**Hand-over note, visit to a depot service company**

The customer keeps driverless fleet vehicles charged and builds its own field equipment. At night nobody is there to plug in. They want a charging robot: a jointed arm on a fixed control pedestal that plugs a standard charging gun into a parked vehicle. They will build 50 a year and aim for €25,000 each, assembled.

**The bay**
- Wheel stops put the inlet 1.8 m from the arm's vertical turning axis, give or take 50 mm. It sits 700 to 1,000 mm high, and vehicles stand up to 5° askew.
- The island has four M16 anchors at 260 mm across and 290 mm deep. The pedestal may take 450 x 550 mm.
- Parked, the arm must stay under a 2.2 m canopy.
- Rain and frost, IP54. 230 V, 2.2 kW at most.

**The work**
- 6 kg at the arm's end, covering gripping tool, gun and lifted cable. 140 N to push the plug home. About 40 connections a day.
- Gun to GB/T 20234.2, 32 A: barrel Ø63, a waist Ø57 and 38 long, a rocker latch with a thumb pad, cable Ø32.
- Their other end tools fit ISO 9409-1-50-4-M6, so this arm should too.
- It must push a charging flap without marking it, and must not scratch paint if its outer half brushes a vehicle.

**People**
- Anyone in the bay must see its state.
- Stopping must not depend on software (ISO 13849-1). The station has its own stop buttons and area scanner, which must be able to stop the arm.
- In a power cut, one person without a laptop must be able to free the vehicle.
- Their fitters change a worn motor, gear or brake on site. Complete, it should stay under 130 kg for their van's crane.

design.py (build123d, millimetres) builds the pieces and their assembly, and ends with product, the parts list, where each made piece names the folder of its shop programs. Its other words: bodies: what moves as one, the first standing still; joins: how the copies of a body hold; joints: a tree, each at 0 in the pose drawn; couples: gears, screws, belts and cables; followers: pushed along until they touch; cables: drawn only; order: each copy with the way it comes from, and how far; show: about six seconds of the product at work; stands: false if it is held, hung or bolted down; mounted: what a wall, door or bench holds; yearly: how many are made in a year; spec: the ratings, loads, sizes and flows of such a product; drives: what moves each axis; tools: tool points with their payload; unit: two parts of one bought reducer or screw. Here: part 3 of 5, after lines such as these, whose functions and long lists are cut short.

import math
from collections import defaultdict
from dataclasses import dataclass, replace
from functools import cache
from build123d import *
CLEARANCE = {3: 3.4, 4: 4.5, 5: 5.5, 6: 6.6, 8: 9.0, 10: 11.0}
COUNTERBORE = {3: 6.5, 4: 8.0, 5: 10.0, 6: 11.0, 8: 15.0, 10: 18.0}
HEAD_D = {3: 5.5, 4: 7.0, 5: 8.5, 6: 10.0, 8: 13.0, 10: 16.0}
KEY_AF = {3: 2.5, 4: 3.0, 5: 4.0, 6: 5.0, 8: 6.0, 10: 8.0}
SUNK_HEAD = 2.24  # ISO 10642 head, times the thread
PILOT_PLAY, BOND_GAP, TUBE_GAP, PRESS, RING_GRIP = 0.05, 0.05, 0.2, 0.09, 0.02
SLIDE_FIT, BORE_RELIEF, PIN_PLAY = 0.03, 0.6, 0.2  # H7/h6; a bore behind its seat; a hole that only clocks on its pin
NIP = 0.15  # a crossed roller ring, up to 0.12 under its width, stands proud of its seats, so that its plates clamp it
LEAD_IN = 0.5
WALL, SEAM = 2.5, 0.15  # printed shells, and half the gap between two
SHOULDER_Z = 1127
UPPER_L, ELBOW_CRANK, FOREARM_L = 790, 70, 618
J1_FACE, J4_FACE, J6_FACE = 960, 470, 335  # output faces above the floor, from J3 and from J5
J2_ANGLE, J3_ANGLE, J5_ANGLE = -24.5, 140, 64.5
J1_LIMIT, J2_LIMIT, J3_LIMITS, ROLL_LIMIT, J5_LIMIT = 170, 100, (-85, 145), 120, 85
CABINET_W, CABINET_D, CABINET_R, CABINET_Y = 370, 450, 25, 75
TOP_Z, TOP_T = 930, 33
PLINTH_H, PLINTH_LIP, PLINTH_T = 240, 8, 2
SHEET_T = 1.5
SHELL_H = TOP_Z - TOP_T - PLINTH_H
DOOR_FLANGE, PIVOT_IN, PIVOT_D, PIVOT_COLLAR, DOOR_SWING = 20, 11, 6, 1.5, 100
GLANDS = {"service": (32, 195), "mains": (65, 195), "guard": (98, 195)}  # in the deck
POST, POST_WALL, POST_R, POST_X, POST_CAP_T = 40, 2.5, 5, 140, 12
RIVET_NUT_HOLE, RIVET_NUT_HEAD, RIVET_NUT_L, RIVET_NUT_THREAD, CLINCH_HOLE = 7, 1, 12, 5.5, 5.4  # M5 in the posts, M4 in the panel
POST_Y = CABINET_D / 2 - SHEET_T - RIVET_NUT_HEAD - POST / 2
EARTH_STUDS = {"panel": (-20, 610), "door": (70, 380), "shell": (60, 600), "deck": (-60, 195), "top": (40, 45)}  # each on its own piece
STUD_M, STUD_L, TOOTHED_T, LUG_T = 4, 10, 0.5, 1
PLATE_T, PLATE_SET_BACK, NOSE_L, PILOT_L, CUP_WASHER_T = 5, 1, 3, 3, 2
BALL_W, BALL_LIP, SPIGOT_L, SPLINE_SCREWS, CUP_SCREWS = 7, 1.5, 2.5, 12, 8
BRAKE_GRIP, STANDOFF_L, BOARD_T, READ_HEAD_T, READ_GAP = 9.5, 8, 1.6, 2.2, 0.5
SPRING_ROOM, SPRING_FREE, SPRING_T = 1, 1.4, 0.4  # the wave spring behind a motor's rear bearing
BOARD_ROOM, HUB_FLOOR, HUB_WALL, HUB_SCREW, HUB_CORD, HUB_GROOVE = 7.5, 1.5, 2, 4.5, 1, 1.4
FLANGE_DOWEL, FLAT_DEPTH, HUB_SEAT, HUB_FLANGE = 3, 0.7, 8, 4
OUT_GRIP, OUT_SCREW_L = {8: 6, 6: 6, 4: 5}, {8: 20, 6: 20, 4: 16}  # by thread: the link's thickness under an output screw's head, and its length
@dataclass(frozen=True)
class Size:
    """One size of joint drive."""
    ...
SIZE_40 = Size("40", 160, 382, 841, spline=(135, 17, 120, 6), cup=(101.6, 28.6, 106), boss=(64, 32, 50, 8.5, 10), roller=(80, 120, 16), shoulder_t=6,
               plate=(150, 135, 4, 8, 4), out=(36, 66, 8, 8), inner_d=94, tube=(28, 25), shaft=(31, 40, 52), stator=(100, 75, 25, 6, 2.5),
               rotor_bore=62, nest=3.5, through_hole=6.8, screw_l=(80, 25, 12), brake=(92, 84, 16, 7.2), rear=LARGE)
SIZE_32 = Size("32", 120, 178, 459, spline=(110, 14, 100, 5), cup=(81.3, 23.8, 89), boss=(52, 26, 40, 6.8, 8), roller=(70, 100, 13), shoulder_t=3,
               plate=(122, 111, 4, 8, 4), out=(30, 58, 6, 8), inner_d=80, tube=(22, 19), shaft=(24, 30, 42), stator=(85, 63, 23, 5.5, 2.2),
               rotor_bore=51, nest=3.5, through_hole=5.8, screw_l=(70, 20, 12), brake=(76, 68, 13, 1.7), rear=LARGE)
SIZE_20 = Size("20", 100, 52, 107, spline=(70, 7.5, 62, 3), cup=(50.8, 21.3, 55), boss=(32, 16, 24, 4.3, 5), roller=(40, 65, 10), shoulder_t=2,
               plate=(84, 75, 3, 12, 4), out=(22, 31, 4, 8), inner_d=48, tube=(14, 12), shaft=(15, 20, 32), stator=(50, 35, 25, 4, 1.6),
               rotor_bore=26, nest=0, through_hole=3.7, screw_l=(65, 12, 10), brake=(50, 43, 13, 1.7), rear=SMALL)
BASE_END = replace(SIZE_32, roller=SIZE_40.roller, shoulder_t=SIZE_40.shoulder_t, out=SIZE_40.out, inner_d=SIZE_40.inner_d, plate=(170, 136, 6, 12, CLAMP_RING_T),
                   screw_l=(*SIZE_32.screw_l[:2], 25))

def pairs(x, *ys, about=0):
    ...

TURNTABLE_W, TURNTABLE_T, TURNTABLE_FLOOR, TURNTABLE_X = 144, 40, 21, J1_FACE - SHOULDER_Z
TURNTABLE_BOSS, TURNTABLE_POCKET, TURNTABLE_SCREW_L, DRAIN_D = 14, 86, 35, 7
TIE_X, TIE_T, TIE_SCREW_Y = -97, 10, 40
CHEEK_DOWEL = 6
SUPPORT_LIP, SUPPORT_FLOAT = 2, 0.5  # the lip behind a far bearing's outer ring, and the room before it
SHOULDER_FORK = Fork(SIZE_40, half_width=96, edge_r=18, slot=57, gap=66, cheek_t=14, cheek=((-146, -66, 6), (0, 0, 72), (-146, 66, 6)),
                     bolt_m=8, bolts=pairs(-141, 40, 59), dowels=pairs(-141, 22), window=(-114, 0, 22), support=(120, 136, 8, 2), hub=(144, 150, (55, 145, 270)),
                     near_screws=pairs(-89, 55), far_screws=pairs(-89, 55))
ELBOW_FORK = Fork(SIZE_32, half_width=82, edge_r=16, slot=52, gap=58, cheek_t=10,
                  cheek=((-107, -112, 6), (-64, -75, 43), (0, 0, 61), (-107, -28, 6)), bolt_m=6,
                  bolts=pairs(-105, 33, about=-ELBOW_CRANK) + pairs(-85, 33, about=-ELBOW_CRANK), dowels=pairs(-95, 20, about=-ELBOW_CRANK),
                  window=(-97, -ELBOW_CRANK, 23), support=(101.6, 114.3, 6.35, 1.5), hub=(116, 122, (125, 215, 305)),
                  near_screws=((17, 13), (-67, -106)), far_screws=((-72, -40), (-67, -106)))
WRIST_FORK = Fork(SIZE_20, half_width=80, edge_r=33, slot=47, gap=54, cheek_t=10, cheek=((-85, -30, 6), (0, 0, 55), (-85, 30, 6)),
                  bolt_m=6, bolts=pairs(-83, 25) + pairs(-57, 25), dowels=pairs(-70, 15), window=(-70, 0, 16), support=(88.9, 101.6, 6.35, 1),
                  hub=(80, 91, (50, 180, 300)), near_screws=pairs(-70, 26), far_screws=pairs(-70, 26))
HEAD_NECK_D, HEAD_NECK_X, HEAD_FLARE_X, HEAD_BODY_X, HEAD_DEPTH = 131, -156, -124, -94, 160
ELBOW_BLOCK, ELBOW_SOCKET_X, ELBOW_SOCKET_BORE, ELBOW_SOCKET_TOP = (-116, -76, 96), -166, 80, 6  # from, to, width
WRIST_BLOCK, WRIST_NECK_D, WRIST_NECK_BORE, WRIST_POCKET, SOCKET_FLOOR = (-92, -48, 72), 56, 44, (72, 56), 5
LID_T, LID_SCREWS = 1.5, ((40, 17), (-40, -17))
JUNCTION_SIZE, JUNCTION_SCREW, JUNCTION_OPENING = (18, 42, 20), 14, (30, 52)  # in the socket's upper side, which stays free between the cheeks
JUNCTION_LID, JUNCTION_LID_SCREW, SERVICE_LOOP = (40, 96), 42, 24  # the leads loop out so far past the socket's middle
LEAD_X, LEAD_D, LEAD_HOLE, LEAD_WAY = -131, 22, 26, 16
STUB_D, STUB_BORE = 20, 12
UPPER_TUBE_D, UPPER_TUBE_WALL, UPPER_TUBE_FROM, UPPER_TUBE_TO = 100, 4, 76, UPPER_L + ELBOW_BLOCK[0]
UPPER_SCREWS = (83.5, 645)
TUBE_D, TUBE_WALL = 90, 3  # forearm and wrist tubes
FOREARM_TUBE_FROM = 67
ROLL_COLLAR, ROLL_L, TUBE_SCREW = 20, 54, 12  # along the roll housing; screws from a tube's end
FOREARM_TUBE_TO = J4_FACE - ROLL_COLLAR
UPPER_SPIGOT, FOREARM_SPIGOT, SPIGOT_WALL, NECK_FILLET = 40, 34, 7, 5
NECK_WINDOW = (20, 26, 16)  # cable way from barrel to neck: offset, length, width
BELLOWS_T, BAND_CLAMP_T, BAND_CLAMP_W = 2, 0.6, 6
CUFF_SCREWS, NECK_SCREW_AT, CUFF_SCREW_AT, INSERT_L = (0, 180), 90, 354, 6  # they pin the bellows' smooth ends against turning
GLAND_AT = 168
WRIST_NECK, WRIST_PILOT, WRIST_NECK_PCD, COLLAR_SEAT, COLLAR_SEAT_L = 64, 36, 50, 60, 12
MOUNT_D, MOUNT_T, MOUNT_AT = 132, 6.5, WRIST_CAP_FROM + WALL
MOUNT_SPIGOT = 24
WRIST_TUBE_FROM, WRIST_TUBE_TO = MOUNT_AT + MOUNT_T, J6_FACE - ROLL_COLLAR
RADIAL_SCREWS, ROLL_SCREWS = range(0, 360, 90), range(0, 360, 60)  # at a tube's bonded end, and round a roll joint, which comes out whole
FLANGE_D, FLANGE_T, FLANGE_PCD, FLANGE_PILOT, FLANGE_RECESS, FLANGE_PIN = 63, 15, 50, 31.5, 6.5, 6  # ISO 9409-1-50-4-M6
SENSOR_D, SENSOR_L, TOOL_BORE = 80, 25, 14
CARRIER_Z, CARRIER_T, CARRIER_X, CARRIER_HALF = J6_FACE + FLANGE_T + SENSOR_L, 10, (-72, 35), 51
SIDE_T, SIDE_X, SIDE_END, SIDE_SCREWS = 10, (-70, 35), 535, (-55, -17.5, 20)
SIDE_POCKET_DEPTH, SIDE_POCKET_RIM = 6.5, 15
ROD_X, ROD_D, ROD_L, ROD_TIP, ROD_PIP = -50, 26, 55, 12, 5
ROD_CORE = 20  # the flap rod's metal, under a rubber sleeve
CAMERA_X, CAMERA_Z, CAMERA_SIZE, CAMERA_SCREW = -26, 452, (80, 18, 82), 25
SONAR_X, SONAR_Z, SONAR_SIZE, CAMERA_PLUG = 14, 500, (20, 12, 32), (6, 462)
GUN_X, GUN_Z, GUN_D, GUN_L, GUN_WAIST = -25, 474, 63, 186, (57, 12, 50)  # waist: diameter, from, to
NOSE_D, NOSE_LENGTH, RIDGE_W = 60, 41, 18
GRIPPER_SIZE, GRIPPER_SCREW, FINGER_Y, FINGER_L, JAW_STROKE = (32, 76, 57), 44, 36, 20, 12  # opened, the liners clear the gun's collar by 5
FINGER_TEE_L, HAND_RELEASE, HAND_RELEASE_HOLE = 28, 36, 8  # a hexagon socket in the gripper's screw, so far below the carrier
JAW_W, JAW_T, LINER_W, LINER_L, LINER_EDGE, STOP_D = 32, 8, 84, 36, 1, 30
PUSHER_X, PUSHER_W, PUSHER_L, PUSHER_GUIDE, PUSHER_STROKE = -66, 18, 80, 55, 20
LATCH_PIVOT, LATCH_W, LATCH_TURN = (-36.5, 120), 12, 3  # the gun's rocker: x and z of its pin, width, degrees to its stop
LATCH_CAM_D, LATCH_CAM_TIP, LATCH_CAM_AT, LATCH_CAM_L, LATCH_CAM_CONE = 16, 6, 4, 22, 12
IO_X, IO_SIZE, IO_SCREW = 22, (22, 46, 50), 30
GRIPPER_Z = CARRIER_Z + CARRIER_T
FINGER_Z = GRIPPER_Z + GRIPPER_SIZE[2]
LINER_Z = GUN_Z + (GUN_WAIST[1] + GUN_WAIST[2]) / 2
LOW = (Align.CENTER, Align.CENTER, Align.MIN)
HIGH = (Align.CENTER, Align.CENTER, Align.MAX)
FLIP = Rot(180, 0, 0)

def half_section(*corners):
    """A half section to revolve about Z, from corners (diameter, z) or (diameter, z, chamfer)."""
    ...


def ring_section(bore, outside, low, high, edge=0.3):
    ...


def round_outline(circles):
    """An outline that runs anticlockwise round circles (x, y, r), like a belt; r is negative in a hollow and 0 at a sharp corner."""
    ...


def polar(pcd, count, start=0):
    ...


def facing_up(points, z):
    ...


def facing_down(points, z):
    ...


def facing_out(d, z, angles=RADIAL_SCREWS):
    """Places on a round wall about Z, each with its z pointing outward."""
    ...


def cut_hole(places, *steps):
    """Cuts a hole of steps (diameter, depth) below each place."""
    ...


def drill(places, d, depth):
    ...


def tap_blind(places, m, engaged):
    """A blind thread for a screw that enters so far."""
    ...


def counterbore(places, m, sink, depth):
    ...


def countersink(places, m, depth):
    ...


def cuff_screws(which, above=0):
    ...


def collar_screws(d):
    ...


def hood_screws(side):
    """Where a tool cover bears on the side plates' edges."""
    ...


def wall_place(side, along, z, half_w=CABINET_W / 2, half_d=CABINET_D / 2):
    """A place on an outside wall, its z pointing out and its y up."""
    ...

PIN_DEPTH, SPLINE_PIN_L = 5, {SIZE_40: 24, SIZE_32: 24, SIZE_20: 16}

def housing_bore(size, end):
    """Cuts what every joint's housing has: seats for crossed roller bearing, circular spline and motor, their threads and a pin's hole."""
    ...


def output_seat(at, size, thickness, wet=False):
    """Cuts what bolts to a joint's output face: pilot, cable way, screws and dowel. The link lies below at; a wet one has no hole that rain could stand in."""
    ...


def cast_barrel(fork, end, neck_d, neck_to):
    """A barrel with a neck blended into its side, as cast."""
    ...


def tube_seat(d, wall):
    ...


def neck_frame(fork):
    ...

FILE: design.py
def link_root(fork, tube_d, tube_wall, shoulder, spigot_l, screw_at, m, more_screws=()):
    """A pitch joint's housing with a spigot for the link's tube."""
    size, neck, tip, spigot = fork.size, neck_frame(fork), shoulder + spigot_l, tube_seat(tube_d, tube_wall) - TUBE_GAP
    bore, floor = tube_d - 2 * tube_wall - 2 * SPIGOT_WALL, size.plate[0] / 2 + 1
    offset, length, width = NECK_WINDOW
    with BuildPart() as root:
        add(cast_barrel(fork, fork.barrel_end, tube_d, tip))
        housing_bore(size, fork.barrel_end - HUB_SEAT)
        cut_hole([Pos(0, 0, fork.barrel_end)], (fork.hub[0] + 2 * HUB_GROOVE, 0), (fork.hub[0], HUB_GROOVE), (fork.hub[0], HUB_SEAT))
        countersink(fork.hub_screws(size.plate[0]), 3, (size.plate[0] - fork.hub[0]) / 2 + 0.5)
        waste = revolve(half_section((spigot, shoulder), (tube_d + 30, shoulder), (tube_d + 30, tip), (spigot - 2, tip), (spigot, tip - 1)), Axis.Z, mode=Mode.PRIVATE)
        with Locations(neck):
            add(waste, mode=Mode.SUBTRACT)
        drill([neck * Pos(0, 0, tip)], bore, tip - floor)
        with BuildSketch(neck * Pos(-offset, 0, floor)) as window:
            SlotOverall(length, width)
        extrude(window.sketch, size.spline[0] / 2 - floor - 2, mode=Mode.SUBTRACT)
        drill([neck * at for at in facing_out(spigot, screw_at)], m, SPIGOT_WALL + 1)
        for at in more_screws:
            drill([neck * at], m, tube_wall + SPIGOT_WALL + 1)
    return root.part


@cache
def make_upper_arm_root():
    return link_root(SHOULDER_FORK, UPPER_TUBE_D, UPPER_TUBE_WALL, UPPER_TUBE_FROM, UPPER_SPIGOT, UPPER_SCREWS[0], 5)


@cache
def make_forearm_root():
    return link_root(ELBOW_FORK, TUBE_D, TUBE_WALL, FOREARM_TUBE_FROM, FOREARM_SPIGOT, FOREARM_TUBE_FROM + TUBE_SCREW, 4, cuff_screws("forearm"))


NECK_HOLES = polar(WRIST_NECK_PCD, 6, 30)


@cache
def make_wrist_barrel():
    fork = WRIST_FORK
    seat, end, tip = fork.hub[0] - SLIDE_FIT, fork.barrel_end, neck_frame(fork) * Pos(0, 0, MOUNT_AT)
    with BuildPart() as barrel:
        add(cast_barrel(fork, end, WRIST_NECK, MOUNT_AT))
        housing_bore(fork.size, end)
        revolve(half_section((seat, end - HUB_SEAT), (seat + 10, end - HUB_SEAT), (seat + 10, end), (seat - 2 * LEAD_IN, end), (seat, end - LEAD_IN)), Axis.Z, mode=Mode.SUBTRACT)
        drill(fork.hub_screws(seat), 3, (seat - fork.size.spline[0]) / 2 + 1)
        cut_hole([tip], (WRIST_PILOT + 2 * LEAD_IN, 0), (WRIST_PILOT, LEAD_IN), (WRIST_PILOT, MOUNT_AT - fork.size.plate[0] / 2))
        with BuildSketch(tip):  # seat for the cap's collar
            Circle(WRIST_NECK / 2 + 1)
            Circle(COLLAR_SEAT / 2, mode=Mode.SUBTRACT)
        extrude(amount=-COLLAR_SEAT_L, mode=Mode.SUBTRACT)
        tap_blind([tip * Pos(x, y) for x, y in NECK_HOLES], 5, 8)
        tap_blind([neck_frame(fork) * at for at in collar_screws(COLLAR_SEAT)], 3, 4.5)
    return barrel.part


@cache
def make_roll_housing():
    spigot = tube_seat(TUBE_D, TUBE_WALL) - TUBE_GAP
    with BuildPart() as housing:
        revolve(half_section((0, PLATE_T + NIP), (TUBE_D, PLATE_T + NIP, 1), (TUBE_D, ROLL_COLLAR), (spigot, ROLL_COLLAR), (spigot, ROLL_L, 1), (0, ROLL_L)), Axis.Z)
        housing_bore(SIZE_20, ROLL_L)
        tap_blind(facing_out(spigot, ROLL_COLLAR + TUBE_SCREW, ROLL_SCREWS), 4, 7.5)
    return housing.part


@cache
def make_support_hub(fork):
    """A shut cap over brake, encoders and board, which turns with them and carries the far bearing"""
    (fit, outside, _), seat, end = fork.hub, fork.support[0] + RING_GRIP, fork.barrel_end
    tail, ceiling = fork.z_support + fork.support[2], fork.size.z_board + BOARD_T + BOARD_ROOM
    if fork.hub_outside:
        room, mouth = fit, end - HUB_SEAT
        skirt = [(fit, mouth, HUB_GROOVE), (outside, mouth, LEAD_IN), (outside, fork.z_support)]
    else:
        room, mouth, bore, shoulder = fork.support[0] - 6, end - HUB_SEAT + 0.5, fork.size.spline[0] + BORE_RELIEF, fork.support[0] + 4
        skirt = [(room, end + 1.5, 1), (bore, end + 1.5), (bore, mouth), (fit - SLIDE_FIT, mouth, LEAD_IN), (fit - SLIDE_FIT, end), (outside, end),
                 (outside, end + HUB_FLANGE, LEAD_IN), (shoulder, end + HUB_FLANGE), (shoulder, fork.z_support)]
    cup, top = room + 2 * HUB_WALL, ceiling + HUB_FLOOR
    with BuildPart() as hub:
        revolve(half_section((0, ceiling), (room, ceiling), *skirt, (seat, fork.z_support), (seat, tail, LEAD_IN), (cup, tail), (cup, top, 1), (0, top)), Axis.Z)
        if fork.hub_outside:
            countersink(fork.hub_screws(outside), 3, HUB_SEAT)
        else:
            drill(fork.hub_screws(fit), 3, HUB_SEAT)
    return hub.part


BOLT_L, BOLT_GRIP = 20, 6
TIE_HOLES = pairs(TIE_X, TIE_SCREW_Y)


def cheek_plate(fork, screws, side):
    """The plate from z = 0 on its inner face, with its bolts and the threads for its shell."""
    t, facing = fork.cheek_t, facing_up if side > 0 else facing_down
    extrude(round_outline(fork.cheek), t, dir=(0, 0, side))
    counterbore(facing(fork.bolts, side * t), fork.bolt_m, t - BOLT_GRIP, t)
    drill(facing(screws, side * t), 3, t)
    if fork is SHOULDER_FORK:
        counterbore(facing(TIE_HOLES, side * t), 6, t - BOLT_GRIP, t)


def cut_window(fork, z, depth, y=0):
    x, middle, d = fork.window
    drill([Pos(x, middle + y, z)], d, depth)


@cache
def make_drive_cheek(fork):
    with BuildPart() as cheek:
        cheek_plate(fork, fork.near_screws, -1)
        drill(facing_up(fork.dowels, 0), CHEEK_DOWEL + 0.02, fork.cheek_t)
        output_seat(Location(), fork.size, fork.cheek_t)
        cut_window(fork, 0, fork.cheek_t)
    return cheek.part


@cache
def make_support_cheek(fork):
    """Its bearing floats in the bore, before a lip that keeps it on its hub. It has no dowels: it centres itself on that bearing before its bolts are drawn up."""
    _, outside, width, set_back = fork.support
    bore, lip, depth = outside + SLIDE_FIT, outside - 2 * SUPPORT_LIP, set_back + width + SUPPORT_FLOAT
    with BuildPart() as cheek:
        cheek_plate(fork, fork.far_screws, 1)
        cut_hole([FLIP], (bore + 2 * LEAD_IN, 0), (bore, LEAD_IN), (bore, depth), (lip, depth), (lip, fork.cheek_t))
    return cheek.part


def cheek_holes(fork, at):
    """Threads for both cheeks and dowel holes for the drive cheek, in the block between them."""
    tap_blind([at * p for p in facing_up(fork.bolts, fork.gap) + facing_down(fork.bolts, -fork.gap)], fork.bolt_m, BOLT_L - BOLT_GRIP)
    drill([at * p for p in facing_down(fork.dowels, -fork.gap)], CHEEK_DOWEL, 9)


TURNTABLE_SEAT = Pos(TURNTABLE_X, 0, 0) * Rot(0, -90, 0) * Rot(0, 0, 90)


@cache
def make_turntable():
    """In the shoulder fork's frame"""
    fork, floor, face = SHOULDER_FORK, TURNTABLE_FLOOR, TURNTABLE_SEAT
    with BuildPart() as table:
        with BuildSketch(Plane.YZ.offset(TURNTABLE_X + TURNTABLE_BOSS)):
            RectangleRounded(TURNTABLE_W, 2 * fork.gap, 4)
        extrude(amount=TURNTABLE_T - TURNTABLE_BOSS)
        with Locations(face):
            Cylinder(BASE_END.inner_d / 2, TURNTABLE_BOSS, align=HIGH)
        drill([face * Pos(0, 0, -TURNTABLE_T) * FLIP], TURNTABLE_POCKET, TURNTABLE_T - floor)
        drill(across([(TURNTABLE_X + floor + DRAIN_D / 2 + 0.2, 0)], TURNTABLE_W / 2, 1), DRAIN_D, TURNTABLE_W)
        output_seat(face, BASE_END, floor, wet=True)
        cheek_holes(fork, Location())
    return table.part


@cache
def make_tie_plate():
    gap = SHOULDER_FORK.gap
    with BuildPart() as plate:
        with Locations((TIE_X, 0, 0)):
            Box(TIE_T, TURNTABLE_W, 2 * gap)
        tap_blind(facing_up(TIE_HOLES, gap) + facing_down(TIE_HOLES, -gap), 6, BOLT_L - BOLT_GRIP)
    return plate.part


@cache
def make_elbow_socket():
    """In the elbow fork's frame, but centred on the tube."""
    fork, (low, high, width), spigot = ELBOW_FORK, ELBOW_BLOCK, tube_seat(UPPER_TUBE_D, UPPER_TUBE_WALL) - TUBE_GAP
    along = Rot(0, 90, 0)
    with BuildPart() as socket:
        with BuildSketch(Plane.YZ.offset(low)):
            RectangleRounded(width, 2 * fork.gap, 3)
        extrude(amount=high - low)
        plug = revolve(half_section((0, ELBOW_SOCKET_X), (spigot, ELBOW_SOCKET_X, 1), (spigot, low), (0, low)), Axis.Z, mode=Mode.PRIVATE)
        with Locations(along):
            add(plug)
        drill([along * Pos(0, 0, ELBOW_SOCKET_X) * FLIP], ELBOW_SOCKET_BORE, high - ELBOW_SOCKET_TOP - ELBOW_SOCKET_X)
        drill([along * at for at in facing_out(spigot, UPPER_SCREWS[1] - UPPER_L)], 5, SPIGOT_WALL)
        cheek_holes(fork, Pos(0, ELBOW_CRANK, 0))
        cut_window(fork, -ELBOW_SOCKET_BORE / 2 + 3, fork.gap, ELBOW_CRANK)
    return socket.part


LID = Pos(WRIST_BLOCK[1], 0, 0) * Rot(0, 90, 0)
JUNCTION = Pos(WRIST_FORK.window[0], -WRIST_BLOCK[2] / 2, 0) * Rot(90, 0, 0)
JUNCTION_HOLES, JUNCTION_LID_HOLES = pairs(0, JUNCTION_SCREW), pairs(0, JUNCTION_LID_SCREW)


@cache
def make_wrist_socket():
    """In the wrist fork's frame"""
    fork, (low, high, width), start = WRIST_FORK, WRIST_BLOCK, J4_FACE - FOREARM_L
    with BuildPart() as socket:
        with BuildSketch(Plane.YZ.offset(low)):
            RectangleRounded(width, 2 * fork.gap, 3)
        extrude(amount=high - low)
        with BuildSketch(Plane.YZ.offset(start)):
            Circle(WRIST_NECK_D / 2)
        extrude(amount=low - start)
        with BuildSketch(LID):
            RectangleRounded(*WRIST_POCKET, 9)
        extrude(amount=low - high + 6, mode=Mode.SUBTRACT)
        drill([LID], WRIST_NECK_BORE, high - start - SOCKET_FLOOR)
        output_seat(Pos(start, 0, 0) * Rot(0, -90, 0), SIZE_20, SOCKET_FLOOR)
        drill([Pos(LEAD_X, WRIST_NECK_D / 2, 0) * Rot(-90, 0, 0)], LEAD_WAY, 10)
        with BuildSketch(JUNCTION):
            RectangleRounded(*JUNCTION_OPENING, 7)
        extrude(amount=-width / 2, mode=Mode.SUBTRACT)
        tap_blind([LID * Pos(x, y) for x, y in LID_SCREWS] + [JUNCTION * Pos(x, y) for x, y in JUNCTION_LID_HOLES], 3, 6.5)
        cheek_holes(fork, Location())
        cut_window(fork, -WRIST_POCKET[0] / 2, fork.gap)
    return socket.part


@cache
def make_socket_lid():
    with BuildPart() as lid:
        with BuildSketch():
            RectangleRounded(2 * WRIST_FORK.gap - 1, WRIST_BLOCK[2], 3)
            with Locations(*LID_SCREWS):
                Circle(CLEARANCE[3] / 2, mode=Mode.SUBTRACT)
        extrude(amount=LID_T)
    return lid.part


@cache
def make_junction_lid():
    """It carries the junction, which comes 50 out of the socket on the leads' loops to be wired"""
    with BuildPart() as lid:
        with BuildSketch():
            RectangleRounded(*JUNCTION_LID, 3)
            with Locations(*JUNCTION_LID_HOLES, *JUNCTION_HOLES):
                Circle(CLEARANCE[3] / 2, mode=Mode.SUBTRACT)
        extrude(amount=LID_T)
    return lid.part


@cache
def make_wrist_junction():
    """z = 0 on the lid's underside"""
    with BuildPart() as block:
        Box(*JUNCTION_SIZE, align=HIGH)
        fillet(block.edges().filter_by(Axis.Z), 2)
        drill(facing_up(JUNCTION_HOLES, 0), 3, 6)
    return block.part


def link_tube(d, wall, start, end, spigots, screws, m):
    seat, bore, low, high = tube_seat(d, wall), d - 2 * wall, start + spigots[0] + 1, end - spigots[1] - 1
    revolve(half_section((seat, start, 0.3), (d, start), (d, end), (seat, end, 0.3), (seat, high), (bore, high - 1), (bore, low + 1), (seat, low)), Axis.Z)
    countersink(screws, m, wall + 1)


UPPER_HOLES = [facing_out(UPPER_TUBE_D, z) for z in UPPER_SCREWS]
FOREARM_HOLES, WRIST_HOLES = (facing_out(TUBE_D, start + TUBE_SCREW) + facing_out(TUBE_D, end - TUBE_SCREW, ROLL_SCREWS)
                              for start, end in ((FOREARM_TUBE_FROM, FOREARM_TUBE_TO), (WRIST_TUBE_FROM, WRIST_TUBE_TO)))


@cache
def make_upper_arm_tube():
    with BuildPart() as tube:
        link_tube(UPPER_TUBE_D, UPPER_TUBE_WALL, UPPER_TUBE_FROM, UPPER_TUBE_TO, (UPPER_SPIGOT, ELBOW_BLOCK[0] - ELBOW_SOCKET_X), sum(UPPER_HOLES, []), 5)
    return tube.part


@cache
def make_forearm_tube():
    with BuildPart() as tube:
        link_tube(TUBE_D, TUBE_WALL, FOREARM_TUBE_FROM, FOREARM_TUBE_TO, (FOREARM_SPIGOT, ROLL_L - ROLL_COLLAR), FOREARM_HOLES, 4)
        drill(cuff_screws("forearm"), CLEARANCE[4], TUBE_WALL + 1)
    return tube.part


@cache
def make_wrist_tube():
    with BuildPart() as tube:
        link_tube(TUBE_D, TUBE_WALL, WRIST_TUBE_FROM, WRIST_TUBE_TO, (MOUNT_SPIGOT, ROLL_L - ROLL_COLLAR), WRIST_HOLES, 4)
        drill(facing_out(TUBE_D, GLAND_AT, (0,)), LEAD_WAY, TUBE_WALL + 2)
    return tube.part

@cache
def make_mount_plate():
    """Joins the wrist tube rigidly to J5's barrel; the arm yields to the inlet by its force sensor"""
    pilot, spigot, end = WRIST_PILOT - PILOT_PLAY, tube_seat(TUBE_D, TUBE_WALL) - TUBE_GAP, MOUNT_T + MOUNT_SPIGOT
    bore = TUBE_D - 2 * TUBE_WALL - 2 * SPIGOT_WALL
    with BuildPart() as plate:
        revolve(half_section((26, -PILOT_L, 0.3), (pilot, -PILOT_L, LEAD_IN), (pilot, 0), (MOUNT_D, 0, LEAD_IN), (MOUNT_D, MOUNT_T, LEAD_IN), (spigot, MOUNT_T), (spigot, end, 1),
                             (bore, end, LEAD_IN), (bore, MOUNT_T), (26, MOUNT_T, 0.3)), Axis.Z)
        drill(facing_up(NECK_HOLES, MOUNT_T), CLEARANCE[5], MOUNT_T)
        drill(facing_out(spigot, MOUNT_T + TUBE_SCREW), 4, SPIGOT_WALL + 1)
    return plate.part


@cache
def make_band_clamp(d):
    with BuildPart() as clamp:
        Cylinder(d / 2 + BAND_CLAMP_T, BAND_CLAMP_W, align=LOW)
        with Locations((d / 2 + 1, 0, 0)):  # its lock
            Box(3, 10, BAND_CLAMP_W, align=LOW)
        Hole(d / 2)
    return clamp.part


@cache
def make_lead_holder():
    """z = 0 on the shells' seat."""
    with BuildPart() as holder:
        revolve(half_section((LEAD_WAY, -10), (LEAD_HOLE + 6, -10), (LEAD_HOLE + 6, -8), (LEAD_HOLE - 0.2, -8), (LEAD_HOLE - 0.2, 0), (LEAD_HOLE + 6, 0), (LEAD_HOLE + 6, 3), (LEAD_D + 4, 4),
                             (LEAD_D + 3, 12), (LEAD_D, 12), (LEAD_D, 2), (LEAD_WAY, 2)), Axis.Z)
    return holder.part


@cache
def make_lead_stub():
    """Joins the looped lead's holder tightly to the wrist socket, and takes the lead's pull off the shells; z = 0 on the shells' seat"""
    spigot, tip, foot = LEAD_WAY - BOND_GAP, LEAD_WAY + 0.5, (WRIST_NECK_D - HEAD_NECK_D) / 2 - 1
    end = foot - (WRIST_NECK_D - WRIST_NECK_BORE) / 2
    with BuildPart() as stub:
        revolve(half_section((STUB_BORE, end), (spigot, end, LEAD_IN), (spigot, foot), (STUB_D, foot), (STUB_D, -10), (tip, -10), (tip, 1.5, 1), (STUB_BORE, 1.5)), Axis.Z)
    return stub.part


GLAND_RISE, GLAND_REACH, GLAND_TILT = 16, 26, 28


@cache
def make_elbow_gland():
    """z = 0 on the band; the lead leaves along +y."""
    outlet = Pos(0, 0, GLAND_RISE) * Rot(-90, 0, 0)
    with BuildPart() as gland:
        revolve(half_section((0, -16), (20, -16), (20, 0), (30, 0), (30, 4), (27, 4), (27, GLAND_RISE + 14, 7), (0, GLAND_RISE + 14)), Axis.Z)
        with Locations(outlet):
            Cylinder(LEAD_D / 2 + 2, GLAND_REACH, align=LOW)
        drill([outlet * Pos(0, 0, GLAND_REACH)], LEAD_D, 10)
        drill([outlet * Pos(0, 0, GLAND_REACH)], 13, GLAND_REACH + 3)
        drill([Pos(0, 0, GLAND_RISE + 3)], 14, GLAND_RISE + 19)
    return gland.part


# ================================================================ tool
FLANGE_HOLES, SENSOR_HOLES = polar(FLANGE_PCD, 4, 45), polar(FLANGE_PCD, 4)
TOOL_UNIT_HOLES = [*pairs(GUN_X, GRIPPER_SCREW), *pairs(PUSHER_X, 15), *pairs(IO_X, IO_SCREW)]
JAW_HOLES = [(x, FINGER_Z + FINGER_L / 2) for x in (-7, 7)] + [(x, LINER_Z) for x in (-9, 9)]
CAMERA_HOLES = [(CAMERA_X + x, CAMERA_Z + 22) for x in (-CAMERA_SCREW, CAMERA_SCREW)]
SONAR_HOLES = [(SONAR_X, SONAR_Z + z) for z in (8, 24)]
SIDE_HOLES = [(x, CARRIER_Z + CARRIER_T / 2) for x in SIDE_SCREWS]
SIDE_Y = CARRIER_HALF + SIDE_T


def across(points, y, side):
    """Places (x, z) on a face at y, their z pointing to that side."""
    return [Pos(x, y, z) * Rot(-90 * side, 0, 0) for x, z in points]


@cache
def make_tool_flange():
    """ISO 9409-1-50-4-M6 on its far face; z = 0 on J6's output"""
    with BuildPart() as flange:
        revolve(half_section((0, 0), (FLANGE_D, 0, LEAD_IN), (FLANGE_D, -FLANGE_T, LEAD_IN), (FLANGE_PILOT, -FLANGE_T, LEAD_IN), (FLANGE_PILOT, FLANGE_RECESS - FLANGE_T), (0, FLANGE_RECESS - FLANGE_T)), Axis.Z)
        output_seat(Location(), SIZE_20, FLANGE_T)
        drill(facing_down(FLANGE_HOLES, -FLANGE_T), 6, FLANGE_T)
        drill(facing_down([(FLANGE_PCD / 2, 0)], -FLANGE_T), FLANGE_PIN, 9)
    return flange.part


@cache
def make_force_sensor():
    pilot = FLANGE_PILOT - PILOT_PLAY
    with BuildPart() as sensor:
        revolve(half_section((TOOL_BORE, -4), (pilot, -4, LEAD_IN), (pilot, 0), (SENSOR_D, 0, 1), (SENSOR_D, 16), (SENSOR_D - 3, 16), (SENSOR_D - 3, 17), (SENSOR_D, 17),
                             (SENSOR_D, SENSOR_L, 1), (pilot, SENSOR_L), (pilot, SENSOR_L + 2.5, LEAD_IN), (TOOL_BORE, SENSOR_L + 2.5)), Axis.Z)
        counterbore(facing_up(FLANGE_HOLES, SENSOR_L), 6, 14, SENSOR_L)
        drill(facing_up(SENSOR_HOLES, SENSOR_L), 6, 10)
        drill(facing_down([(-FLANGE_PCD / 2, 0)], 0), FLANGE_PIN + 0.02, 9)
    return sensor.part


@cache
def make_tool_carrier():
    top, under = CARRIER_Z, CARRIER_Z + CARRIER_T
    with BuildPart() as carrier:
        with BuildSketch(Plane.XY.offset(top)):
            with Locations((sum(CARRIER_X) / 2, 0)):
                RectangleRounded(CARRIER_X[1] - CARRIER_X[0], 2 * CARRIER_HALF, 3)
        extrude(amount=CARRIER_T)
        cut_hole([Pos(0, 0, top) * FLIP], (FLANGE_PILOT + 2 * LEAD_IN, 0), (FLANGE_PILOT, LEAD_IN), (FLANGE_PILOT, 3), (TOOL_BORE, 3), (TOOL_BORE, CARRIER_T))
        counterbore(facing_up(SENSOR_HOLES, under), 6, 6.2, CARRIER_T)
        drill(facing_up(TOOL_UNIT_HOLES, under), 4, CARRIER_T)
        tap_blind(across(SIDE_HOLES, CARRIER_HALF, 1) + across(SIDE_HOLES, -CARRIER_HALF, -1), 4, 11)
    return carrier.part


@cache
def make_side_plate(side):
    """The left one also carries camera, ultrasonic sensor and flap rod."""
    inner, outer = side * CARRIER_HALF, side * SIDE_Y
    with BuildPart() as plate:
        with BuildSketch(Plane.XZ.offset(-inner)):
            with Locations((sum(SIDE_X) / 2, (CARRIER_Z + SIDE_END) / 2)):
                RectangleRounded(SIDE_X[1] - SIDE_X[0], SIDE_END - CARRIER_Z, 6)
        extrude(amount=SIDE_T, dir=(0, side, 0))
        low, high = CARRIER_Z + SIDE_POCKET_RIM + 3, CAMERA_Z if side > 0 else SIDE_END - SIDE_POCKET_RIM
        jaw_end = LINER_Z + LINER_L / 2 + 4
        with BuildSketch(Plane.XZ.offset(-inner)):  # a pocket that lightens it and takes the opened jaw
            with Locations((sum(SIDE_X) / 2, (low + high) / 2)):
                RectangleRounded(SIDE_X[1] - SIDE_X[0] - 2 * SIDE_POCKET_RIM, high - low, 10)
            with Locations((GUN_X, (low + jaw_end) / 2)):
                RectangleRounded(JAW_W + 4, jaw_end - low, 7)
        extrude(amount=SIDE_POCKET_DEPTH, dir=(0, side, 0), mode=Mode.SUBTRACT)
        counterbore(across(SIDE_HOLES, outer, side), 4, 5, SIDE_T)
        tap_blind([at for end in (-1, 1) for at in hood_screws(end) if at.position.Y * side > 0], 3, 5.5)
        if side > 0:
            counterbore(across(SONAR_HOLES, outer, 1), 4, 5, SIDE_T)
            counterbore(across(CAMERA_HOLES, inner, -1), 4, 5, SIDE_T)
            drill(across([CAMERA_PLUG], outer, 1), 9, SIDE_T)
            tap_blind([Pos(ROD_X, (inner + outer) / 2, SIDE_END)], 6, 10)
        else:
            drill(across([(GUN_X, GRIPPER_Z + HAND_RELEASE)], outer, -1), HAND_RELEASE_HOLE, SIDE_T)
    return plate.part


@cache
def make_jaw():
    """Pieces of the gripper stand about the gun's axis"""
    low, high = FINGER_Z + 2, LINER_Z + LINER_L / 2
    with BuildPart() as jaw:
        with BuildSketch(Plane.XZ.offset(-FINGER_Y)):
            with Locations((0, (low + high) / 2)):
                RectangleRounded(JAW_W, high - low, 3)
        extrude(amount=JAW_T, dir=(0, 1, 0))
        counterbore(across(JAW_HOLES, FINGER_Y + JAW_T, 1), 4, 4, JAW_T)
    return jaw.part


@cache
def make_jaw_liner():
    """It lies in the gun's waist, and its toe beside the latch ridge keeps the gun from turning"""
    toe, seat, low, high = RIDGE_W / 2 + 0.25, GUN_WAIST[0], LINER_Z - LINER_L / 2, LINER_Z + LINER_L / 2
    with BuildPart() as liner:
        with BuildSketch(Plane.XY.offset(LINER_Z)):
            Polygon((0, 18), (22, 18), (30, toe), (LINER_W / 2, toe), (LINER_W / 2, toe + 5), (JAW_W / 2, FINGER_Y), (0, FINGER_Y), align=None)
            mirror(about=Plane.YZ)
        extrude(amount=LINER_L / 2, both=True)
        revolve(half_section((0, low), (seat + 2 * LINER_EDGE, low), (seat, low + LINER_EDGE), (seat, high - LINER_EDGE), (seat + 2 * LINER_EDGE, high), (0, high)),
                Axis.Z, mode=Mode.SUBTRACT)
        drill(across(JAW_HOLES[2:], FINGER_Y, 1), 4, 12)
    return liner.part


@cache
def make_rear_stop():
    length = GUN_Z - FINGER_Z
    with BuildPart() as stop:
        revolve(half_section((CLEARANCE[6], 0), (STOP_D, 0, LEAD_IN), (STOP_D, length, 1.5), (COUNTERBORE[6], length), (COUNTERBORE[6], 11), (CLEARANCE[6], 11)), Axis.Z)
    return stop.part


@cache
def make_flap_rod():
    with BuildPart() as rod:
        revolve(half_section((CLEARANCE[6], 0), (ROD_CORE, 0, 1), (ROD_CORE, ROD_L, LEAD_IN), (COUNTERBORE[6], ROD_L), (COUNTERBORE[6], 10), (CLEARANCE[6], 10)), Axis.Z)
    return rod.part


@cache
def make_rod_sleeve():
    with BuildPart() as sleeve:
        revolve(ring_section(ROD_CORE, ROD_D, 0, ROD_L), Axis.Z)
    return sleeve.part


@cache
def make_rod_tip():
    with BuildPart() as tip:
        Cylinder(ROD_D / 2, ROD_TIP, align=LOW)
        fillet(tip.edges().sort_by(Axis.Z)[-1], 8)
        Cylinder(ROD_PIP / 2, ROD_TIP + ROD_PIP, align=LOW)
        fillet(tip.edges().sort_by(Axis.Z)[-1], 2)
        Cylinder((COUNTERBORE[6] + 0.5) / 2, 12, align=HIGH)
        chamfer(tip.edges().sort_by(Axis.Z)[0], LEAD_IN)
    return tip.part


def flanged_case(size, screw):
    """A case that hangs under the carrier by two screws."""
    with Locations((0, 0, GRIPPER_Z)):
        Box(*size, align=LOW)
        Box(size[0], 2 * screw + 11, 3, align=LOW)
    drill(facing_up(pairs(0, screw), GRIPPER_Z + 3), CLEARANCE[4], 3)


@cache
def make_gripper_body():
    with BuildPart() as gripper:
        flanged_case(GRIPPER_SIZE, GRIPPER_SCREW)
        with Locations(*facing_up(pairs(0, FINGER_Y), FINGER_Z)):  # T slots for the fingers
            Box(12, 2 * FINGER_TEE_L + 4, 4, align=HIGH, mode=Mode.SUBTRACT)
            with Locations((0, 0, -4)):
                Box(20, 2 * FINGER_TEE_L + 4, 6, align=HIGH, mode=Mode.SUBTRACT)
        drill([Pos(0, 0, FINGER_Z)], 6, 12)
        with BuildSketch(*across([(0, GRIPPER_Z + HAND_RELEASE)], -GRIPPER_SIZE[1] / 2, -1)):
            RegularPolygon(4 / 2, 6, major_radius=False)
        extrude(amount=-5, mode=Mode.SUBTRACT)
    return gripper.part


@cache
def make_gripper_finger():
    with BuildPart() as finger:
        with Locations((0, FINGER_Y - 6, FINGER_Z + 0.1)):
            Box(24, 12, FINGER_L, align=LOW)
            Box(11.9, 12, 1, align=HIGH)
        with Locations((0, FINGER_Y - FINGER_TEE_L / 2, FINGER_Z - 0.1)):
            Box(11.9, FINGER_TEE_L, 4, align=HIGH)
            with Locations((0, 0, -3.95)):
                Box(19.9, FINGER_TEE_L, 5.9, align=HIGH)
        drill(across(JAW_HOLES[:2], FINGER_Y, 1), 4, 9)
    return finger.part


@cache
def make_pusher_body():
    with BuildPart() as pusher:
        flanged_case((PUSHER_W, PUSHER_W, PUSHER_L), 15)
        drill([Pos(0, 0, GRIPPER_Z + PUSHER_L)], 8.1, PUSHER_GUIDE)
    return pusher.part


@cache
def make_pusher_rod():
    start, end = GRIPPER_Z + PUSHER_L - PUSHER_GUIDE, GUN_Z + LATCH_CAM_AT
    with BuildPart() as rod:
        revolve(half_section((0, start), (8, start), (8, end), (5, end), (5, end + 9, LEAD_IN), (0, end + 9)), Axis.Z)
    return rod.part


@cache
def make_latch_cam():
    """Screwed on the pusher's rod, its cone rides onto the rocker's thumb pad and presses it in"""
    with BuildPart() as cam:
        revolve(half_section((0, 0), (LATCH_CAM_D, 0, LEAD_IN), (LATCH_CAM_D, LATCH_CAM_L - LATCH_CAM_CONE), (LATCH_CAM_TIP, LATCH_CAM_L), (0, LATCH_CAM_L)), Axis.Z)
        tap_blind([FLIP], 5, 9)
    return cam.part


@cache
def make_gun_button():
    """The gun's rocker: its thumb pad, pressed 4 toward the barrel, lifts its hook out of the inlet"""
    with BuildPart() as rocker:
        with BuildSketch(Plane.XZ):
            Polygon((-34, 28), (-36, 28), (-37.2, 31), (-37.2, 56), (-39, 70), (-39, GUN_L + 26), (-36, GUN_L + 30), (-30.5, GUN_L + 22), (-34, GUN_L + 22), align=None)
        extrude(amount=LATCH_W / 2, both=True)
        with Locations(*across([LATCH_PIVOT], 0, 1)):
            Cylinder(2, RIDGE_W)
    return rocker.part


@cache
def make_io_module():
    with BuildPart() as module:
        flanged_case(IO_SIZE, IO_SCREW)
    return module.part


@cache
def make_camera():
    length, thick, tall = CAMERA_SIZE
    with BuildPart() as camera:
        with BuildSketch(Plane.YZ.offset(CAMERA_X)):
            Polygon((SIDE_Y, CAMERA_Z), (SIDE_Y + thick, CAMERA_Z + 4), (SIDE_Y + thick, CAMERA_Z + tall - 22), (SIDE_Y + thick - 5, CAMERA_Z + tall), (SIDE_Y, CAMERA_Z + tall), align=None)
        extrude(amount=length / 2, both=True)
        drill(facing_up([(CAMERA_X + x, SIDE_Y + 7) for x in (-2, 15, 32)], CAMERA_Z + tall), 9, 1.5)
        drill(across(CAMERA_HOLES, SIDE_Y, -1), 4, 7)
    return camera.part


@cache
def make_sonar():
    with BuildPart() as sonar:
        with Locations((SONAR_X, CARRIER_HALF - SONAR_SIZE[1] / 2, SONAR_Z)):
            Box(*SONAR_SIZE, align=LOW)
        drill([Pos(SONAR_X, CARRIER_HALF - SONAR_SIZE[1] / 2, SONAR_Z + SONAR_SIZE[2])], 9, 1)
        drill(across(SONAR_HOLES, CARRIER_HALF, 1), 4, 7)
    return sonar.part


# ================================================================ standard fasteners
def screw(m, length, head, top, key):
    with BuildPart() as piece:
        revolve(half_section((0, -length), (m, -length, 0.12 * m), *head, (0, top)), Axis.Z)
        with BuildSketch(Plane.XY.offset(top)):
            RegularPolygon(key / 2, 6, major_radius=False)
        extrude(amount=-0.42 * m, mode=Mode.SUBTRACT)
    return piece.part


@cache
def make_cap_screw(m, length):
    """ISO 4762"""
    return screw(m, length, ((m, 0), (HEAD_D[m], 0), (HEAD_D[m], m, 0.1 * m)), m, KEY_AF[m])


@cache
def make_button_screw(m, length):
    """ISO 7380"""
    return screw(m, length, ((m, 0), (1.9 * m, 0), (1.9 * m, 0.08 * m), (1.7 * m, 0.23 * m), (1.3 * m, 0.43 * m), (0.8 * m, 0.55 * m)), 0.55 * m, 0.62 * m)


@cache
def make_sunk_screw(m, length):
    """ISO 10642"""
    return screw(m, length, ((m, -0.62 * m), (SUNK_HEAD * m, 0)), 0, 0.62 * m)


@cache
def make_threaded_insert():
    with BuildPart() as insert:
        Cylinder(5 / 2, INSERT_L, align=HIGH)
        Hole(4 / 2)
    return insert.part


@cache
def make_dowel(d, length):
    """ISO 2338"""
    with BuildPart() as dowel:
        revolve(half_section((0, 0), (d, 0, 0.1 * d), (d, length, 0.1 * d), (0, length)), Axis.Z)
    return dowel.part


# ================================================================ frames: x along each link, z along its joint
CABINET = Pos(0, CABINET_Y, 0)
SHOULDER = Pos(0, 0, SHOULDER_Z) * Rot(0, -90, 0) * Rot(-90, 0, 0)
UPPER_ARM = SHOULDER * Rot(0, 0, J2_ANGLE)
ELBOW = UPPER_ARM * Pos(UPPER_L, ELBOW_CRANK, 0)
FOREARM = ELBOW * Rot(0, 0, J3_ANGLE)
HEAD = FOREARM * Pos(FOREARM_L, 0, 0)
WRIST = HEAD * Rot(0, 0, J5_ANGLE)
ALONG, BACKWARD = Rot(0, 90, 0), Rot(0, -90, 0)  # turn a piece's z along its link, or against it
UPPER_LINE, FOREARM_LINE, TOOL = UPPER_ARM * ALONG, FOREARM * ALONG, WRIST * ALONG
GUN = TOOL * Pos(GUN_X, 0, GUN_Z)


# ================================================================ the build: each fitted piece gets its place, its body and its step
PLACES, BODIES, JOINS, NAMED = defaultdict(list), defaultdict(list), [], {}
UP, DOWN, ALONG_X = (0, 0, 1), (0, 0, -1), (1, 0, 0)


def spot(frame, x=0, y=0, z=0):
    return [round(v, 3) for v in (frame * Pos(x, y, z)).position]


def heading(frame, way=UP):
    return [round(v, 6) for v in ((frame * Pos(*way)).position - frame.position).normalized()]


def place(name, body, places):
    copies = [f"{name}-{len(PLACES[name]) + k + 1}" for k in range(len(places))]
    PLACES[name] += places
    BODIES[body] += copies
    return copies


class Bench:
    """A run of steps: the whole robot, or a group that is built aside."""

    def __init__(self, body, name=None):
        self.body, self.name, self.steps = body, name, []

    def put(self, copies, frame, way=UP, travel=100, **more):
        self.steps.append({"put": copies, **({"from": heading(frame, way), "travel": travel} if self.steps and not more else more)})

    def fit(self, name, *places, way=UP, travel=100, body=None, join=None, **more):
        """Each copy comes in from way, in its own frame. Gives the first copy's name."""
        copies, alike = place(name, body or self.body, places), defaultdict(list)
        for copy, at in zip(copies, places):
            alike[tuple(heading(at, way))].append((copy, at))
            if join:
                JOINS.append([copy, *join])
        for batch in alike.values():
            self.put([copy for copy, _ in batch], batch[0][1], way, travel, **more)
        return copies[0]

    def unit(self, parts, at, way=UP, travel=100):
        """The parts (name, body) of a bought unit go in together."""
        copies = [place(name, body, [at])[0] for name, body in parts]
        self.put(copies, at, way, travel)
        return copies

    def screws(self, kind, m, length, places, body=None):
        self.fit(f"{kind} screw M{m}x{length}", *places, travel=length + 2 * m, body=body)

    def mount(self, group, frame, way=UP, travel=200, **more):
        self.steps.append({"group": group.name, "steps": group.steps})
        self.put([f"@{group.name}"], frame, way, travel, **more)


def on(frame, places, lift=0):
    return [frame * at * Pos(0, 0, lift) for at in places]


def bearing_name(bore, outside, width):
    return f"Bearing {bore:g}x{outside:g}"


def fit_bearing(bench, sizes, at, inner_body, outer_body, way):
    return bench.unit([(bearing_name(*sizes) + " inner", inner_body), (bearing_name(*sizes) + " outer", outer_body)], at, way)


# ---------------------------------------------------------------- the six joints
@dataclass(frozen=True)
class Axle:
    """A drive between the body of its housing and the body on its output flange."""
    name: str
    size: Size
    housing: str
    case_body: str
    case: Location
    out_body: str
    out: Location
    limits: tuple
    speed: int
    housing_moves: bool = False

    @property
    def rotor_body(self):
        return f"{self.name} rotor"

    @property
    def front(self):
        """The sizes of its output end."""
        return BASE_END if self is J1 else self.size

    @property
    def rise(self):
        return self.front.z_boss - self.size.z_boss

    @property
    def gear(self):
        """The frame of gear, motor, brake and board."""
        return self.case * Pos(0, 0, self.rise)

    @property
    def board(self):
        return self.gear * Pos(0, 0, self.size.z_board)


def pitch_face(frame, fork):
    return frame * Pos(0, 0, -fork.gap)


J4_OUT, J6_OUT = FOREARM * Pos(J4_FACE, 0, 0) * BACKWARD, WRIST * Pos(J6_FACE, 0, 0) * BACKWARD
J1 = Axle("J1", SIZE_32, "Arm base", "pedestal", Pos(0, 0, J1_FACE) * FLIP, "shoulder", SHOULDER * TURNTABLE_SEAT, (-J1_LIMIT, J1_LIMIT), 60)
J2 = Axle("J2", SIZE_40, "Upper arm root", "upper arm", pitch_face(UPPER_ARM, SHOULDER_FORK), "shoulder", pitch_face(SHOULDER, SHOULDER_FORK),
          (-J2_LIMIT - J2_ANGLE, J2_LIMIT - J2_ANGLE), 60, True)
J3 = Axle("J3", SIZE_32, "Forearm root", "forearm", pitch_face(FOREARM, ELBOW_FORK), "upper arm", pitch_face(ELBOW, ELBOW_FORK),
          tuple(limit - J3_ANGLE for limit in J3_LIMITS), 75, True)
J4 = Axle("J4", SIZE_20, "Roll housing", "forearm", J4_OUT, "wrist head", J4_OUT, (-ROLL_LIMIT, ROLL_LIMIT), 90)
J5 = Axle("J5", SIZE_20, "Wrist barrel", "wrist", pitch_face(WRIST, WRIST_FORK), "wrist head", pitch_face(HEAD, WRIST_FORK),
          (-J5_LIMIT - J5_ANGLE, J5_LIMIT - J5_ANGLE), 90, True)
J6 = Axle("J6", SIZE_20, "Roll housing", "wrist", J6_OUT, "tool", J6_OUT, (-ROLL_LIMIT, ROLL_LIMIT), 90)
AXLES = (J1, J2, J3, J4, J5, J6)


def build_motor(axle):
    """The front bearing slides into its seat and is bonded there, and locates the shaft; the rear one floats."""
    size, at, n, spinning = axle.size, axle.gear, axle.size.name, axle.rotor_body
    bearing = (*size.shaft[1:], BALL_W)
    rotor = Bench(spinning, f"{axle.name} shaft")
    shaft = NAMED[axle.name, "shaft"] = rotor.fit(f"Motor shaft {n}", at)
    rotor.fit(f"Tube bush {n}", at, travel=20, join=(shaft, "press"))
    NAMED[axle.name, "rotor"] = rotor.fit(f"Rotor {n}", at, join=(shaft, "glue"))
    front = fit_bearing(rotor, bearing, at * Pos(0, 0, size.z_floor - BALL_W), spinning, axle.case_body, DOWN)
    rear = fit_bearing(rotor, bearing, at * Pos(0, 0, size.z_shield), spinning, axle.case_body, UP)
    motor = Bench(axle.case_body, f"{axle.name} motor")
    housing = motor.fit(f"Motor housing {n}", at)
    stator = place(f"Stator {n}", axle.case_body, [at])
    windings = place(f"End winding {n}", axle.case_body, [at * Pos(0, 0, size.z_stack) * FLIP, at * Pos(0, 0, size.z_stack + size.stator[2])])
    motor.put(stator + windings, at)
    motor.mount(rotor, at)
    motor.fit(f"Dowel {FLANGE_DOWEL}x12", *on(at, facing_up(size.clock_pins[1:], size.z_shield - PIN_DEPTH - 2)), travel=20, join=(housing, "press"))
    motor.fit(f"Wave spring {n}", at * Pos(0, 0, size.z_shield + BALL_W + SPRING_ROOM / 2), travel=40)
    motor.fit(f"End shield {n}", at)
    NAMED[axle.name, "stator"] = stator[0]
    NAMED[axle.name, "wave"] = motor.fit(f"Wave generator {n}", at, way=DOWN, body=spinning, join=(shaft, "glue"))
    JOINS.extend([[stator[0], housing, "glue"], [front[0], shaft, "press"], [rear[0], shaft, "press"], [front[1], housing, "glue"]])
    return motor


def build_drive(axle):
    """One joint, complete in its housing. Its screws go in with thread locker, and the faces that carry its torque with retaining compound."""
    size, front, case, out, gear, n = axle.size, axle.front, axle.case, axle.out, axle.gear, axle.size.name
    rear, cup, bearing = size.rear, out * Pos(0, 0, axle.rise), SIZE_40.name if axle is J1 else n
    output = Bench(axle.out_body, f"{axle.name} output")
    flange = output.fit("Base flange" if axle is J1 else f"Output flange {n}", out)
    inner, outer = output.unit([(f"Roller bearing {bearing} inner", axle.out_body), (f"Roller bearing {bearing} outer", axle.case_body)], out, DOWN)
    output.fit(f"Dowel {FLANGE_DOWEL}x12", *on(out, facing_down(front.dowel, PLATE_T + 4)), travel=20, join=(flange, "press"))
    tube = output.fit(f"Central tube {n}", cup, travel=150, join=(flange, "glue"))
    output.fit("Base liner" if axle is J1 else f"Cable liner {n}", out, way=DOWN, travel=160, join=(flange, "press"))
    cover = Bench(axle.case_body, f"{axle.name} seal plate")
    plate = cover.fit("Base clamp ring" if axle is J1 else f"Outer plate {n}", case)
    cover.fit(f"Lip seal {bearing}", case, way=UP if axle is J1 else DOWN, travel=20, join=(plate, "press"))

    drive = Bench(axle.case_body, axle.name)
    housing = NAMED[axle.name, "housing"] = drive.fit(axle.housing, case)
    drive.fit(f"Dowel {FLANGE_DOWEL}x{SPLINE_PIN_L[size]}", *on(gear, facing_up(size.clock_pins[:1], size.z_seat - PIN_DEPTH)), join=(housing, "press"))
    drive.mount(output, case, DOWN)
    drive.fit(f"Inner plate {bearing}", out, way=DOWN, travel=20, body=axle.out_body)
    drive.mount(cover, case, DOWN, 20)
    drive.screws("Cap" if axle is J1 else "Countersunk", front.plate[2], front.screw_l[2], on(case, facing_down(front.plate_holes, PLATE_T - front.plate[4])))
    drive.fit(f"Circular spline {n}", gear, travel=150)
    NAMED[axle.name, "cup"] = drive.fit(f"Flexspline {n}", cup, travel=150, body=axle.out_body)
    drive.fit(f"Cup washer {n}", cup * Pos(0, 0, size.z_boss + size.boss[3]), travel=150, body=axle.out_body)
    drive.screws("Cap", size.boss[4], size.screw_l[1], on(cup, facing_up(size.cup_holes, size.z_boss + size.boss[3] + CUP_WASHER_T)), axle.out_body)
    drive.fit(f"V-ring {n}", cup, travel=150, body=axle.out_body, join=(tube, "press"))
    drive.mount(build_motor(axle), gear)
    drive.screws("Cap", size.spline[3], size.screw_l[0], on(gear, facing_up(size.spline_holes, size.z_brake)))
    drive.unit([(f"Brake body {n}", axle.case_body), (f"Brake disc {n}", axle.rotor_body)], gear)
    drive.screws("Cap", 3, 14, on(gear, facing_up(size.brake_holes, size.z_brake + BRAKE_GRIP)))
    drive.fit(f"Motor encoder ring {n}", gear, travel=40, body=axle.rotor_body, join=(NAMED[axle.name, "shaft"], "press"))
    drive.fit(f"Output encoder ring {n}", cup, travel=40, body=axle.out_body, join=(tube, "press"))
    drive.fit("Standoff", *on(gear, facing_up(rear.board_holes, size.z_encoder)), travel=30)
    electronics = Bench(axle.case_body, f"{axle.name} board")
    board = electronics.fit(f"Drive board {rear.name}", axle.board)
    electronics.fit("Read head", *[axle.board * Pos(x, y) * Rot(0, 0, rear.head_angle) for x, y in rear.read_heads], way=DOWN, travel=10, join=(board, "solder"))
    for socket, (plug, _) in rear.sockets.items():  # an outlet that feeds nothing has a blank plug
        electronics.fit(plug.name, axle.board * rear.socket_frame(socket), travel=10, join=(board, "solder"))
    drive.mount(electronics, gear, UP, 40)
    drive.screws("Cap", 3, 6, on(axle.board, facing_up(rear.board_holes, BOARD_T)))
    drive.fit("Cable tie", *(axle.board * rear.socket_frame(socket) for socket in ("power in", "power out")), join=(board, "tie"), in_place="tied")
    JOINS.extend([[inner, flange, "press"], [outer, housing, "press"]])
    return drive


def bolt_to_output(bench, axle):
    m = axle.front.out[2]
    grip, length = (TURNTABLE_FLOOR, TURNTABLE_SCREW_L) if axle is J1 else (OUT_GRIP[m], OUT_SCREW_L[m])
    bench.screws("Cap", m, length, on(axle.out, facing_down(axle.front.out_holes, -grip)), axle.out_body)


def build_fork(bench, title, fork, frame, block, axle):
    """Drive cheek, joint and support cheek, on the block that stands between the cheeks."""
    def both(points, z):
        return on(frame, facing_down(points, -z)), on(frame, facing_up(points, z))

    bench.body = axle.out_body
    bolts, ties = both(fork.bolts, fork.gap + BOLT_GRIP), both(TIE_HOLES, fork.gap + BOLT_GRIP)
    bench.fit(f"Dowel {CHEEK_DOWEL}x16", *on(frame, facing_down(fork.dowels, 8 - fork.gap)), travel=30, join=(block, "press"))
    cheek = bench.fit(f"{title} drive cheek", axle.out, way=DOWN, travel=60)  # bedded in flange sealant
    bench.screws("Cap", fork.bolt_m, BOLT_L, bolts[0])
    if fork is SHOULDER_FORK:
        bench.fit("Tie plate", frame, travel=200)
        bench.screws("Cap", 6, BOLT_L, ties[0])
    bench.mount(build_drive(axle), frame, UP, 250)
    bolt_to_output(bench, axle)
    n, ways = fork.size.name, [Pos(0, 0, -NOSE_L - 0.5), *[Pos(*fork.window[:2])] * (fork is not SHOULDER_FORK)]
    bench.fit(f"Cable seal {n}", *on(axle.out, ways), way=DOWN, travel=20, join=(cheek, "press"))
    groove = fork.barrel_end - HUB_SEAT + 0.4 if fork.hub_outside else fork.barrel_end - 0.4
    bench.fit(f"Hub O-ring {n}", axle.case * Pos(0, 0, groove), travel=60, body=axle.case_body)
    hub = bench.fit(f"Support hub {n}", axle.case, travel=60, body=axle.case_body)
    bench.screws("Countersunk", 3, 10 if fork.hub_outside else 6, on(axle.case, fork.hub_screws(fork.hub[1])), axle.case_body)
    inner, _ = fit_bearing(bench, fork.support[:3], axle.case * Pos(0, 0, fork.z_support), axle.case_body, axle.out_body, UP)
    bench.fit(f"{title} support cheek", frame * Pos(0, 0, fork.gap), travel=60)
    bench.screws("Cap", fork.bolt_m, BOLT_L, bolts[1])
    if fork is SHOULDER_FORK:
        bench.screws("Cap", 6, BOLT_L, ties[1])
    JOINS.append([inner, hub, "press"])
    bench.body = axle.case_body


def clamp_bellows(bench, line, bellows, d, z):
    bench.fit(f"Band clamp {d:g}", line * Pos(0, 0, z) * Rot(0, 0, 180), join=(bellows, "clamp"), in_place="wound")


def close_shell(bench, title, fork, frame, side):
    shell = bench.fit(f"{title} shell {'rear' if side > 0 else 'front'}", frame, way=(0, 0, side), travel=120)
    places = facing_up(fork.far_screws, fork.outer + WALL) if side > 0 else facing_down(fork.near_screws, -fork.outer - WALL)
    bench.screws("Cap", 3, 8, on(frame, places))
    return shell


# ---------------------------------------------------------------- pedestal
PANEL = CABINET * Pos(POST_X + POST / 2 + RIVET_NUT_HEAD, 0, 0) * Rot(0, 0, -90) * Rot(90, 0, 0)
SENSOR_WALL = CABINET * wall_place("front", 0, 0, half_d=POST_Y - POST / 2 - RIVET_NUT_HEAD)
DOOR = CABINET * Pos(-CABINET_W / 2, 0, PLINTH_H + PIVOT_COLLAR) * Rot(0, 0, 90) * Rot(90, 0, 0)
DOORWAY = DOOR * Pos(0, SHELL_H / 2 - PIVOT_COLLAR)
INLETS = {which: CABINET * Pos(*at, PLINTH_H) for which, at in GLANDS.items()}
EARTHS = {"panel": PANEL * Pos(*EARTH_STUDS["panel"]), "top": CABINET * Pos(*EARTH_STUDS["top"], TOP_Z - TOP_T) * FLIP,
          "door": DOOR * Pos(*EARTH_STUDS["door"], SHEET_T) * Rot(0, 0, 180),
          "shell": CABINET * wall_place("rear", *EARTH_STUDS["shell"]) * Pos(0, 0, -SHEET_T) * FLIP,
          "deck": CABINET * Pos(*EARTH_STUDS["deck"], PLINTH_H) * Rot(0, 0, -90)}


def earth(bench, which, sheet=None, t=SHEET_T):
    """A ring terminal on a toothed washer and bare metal, under a screw or on a stud in a sheet."""
    at = EARTHS[which]
    if sheet:
        bench.fit("Clinch stud", at * Pos(0, 0, -t), way=DOWN, travel=20, join=(sheet, "press"))
    bench.fit("Toothed washer", at, travel=20)
    bench.fit("Earth terminal", at * Pos(0, 0, TOOTHED_T), travel=20)
    if sheet:
        bench.fit("Nylon insert nut", at * Pos(0, 0, TOOTHED_T + LUG_T), travel=20)
    else:
        bench.screws("Button", 4, 8, [at * Pos(0, 0, TOOTHED_T + LUG_T)])
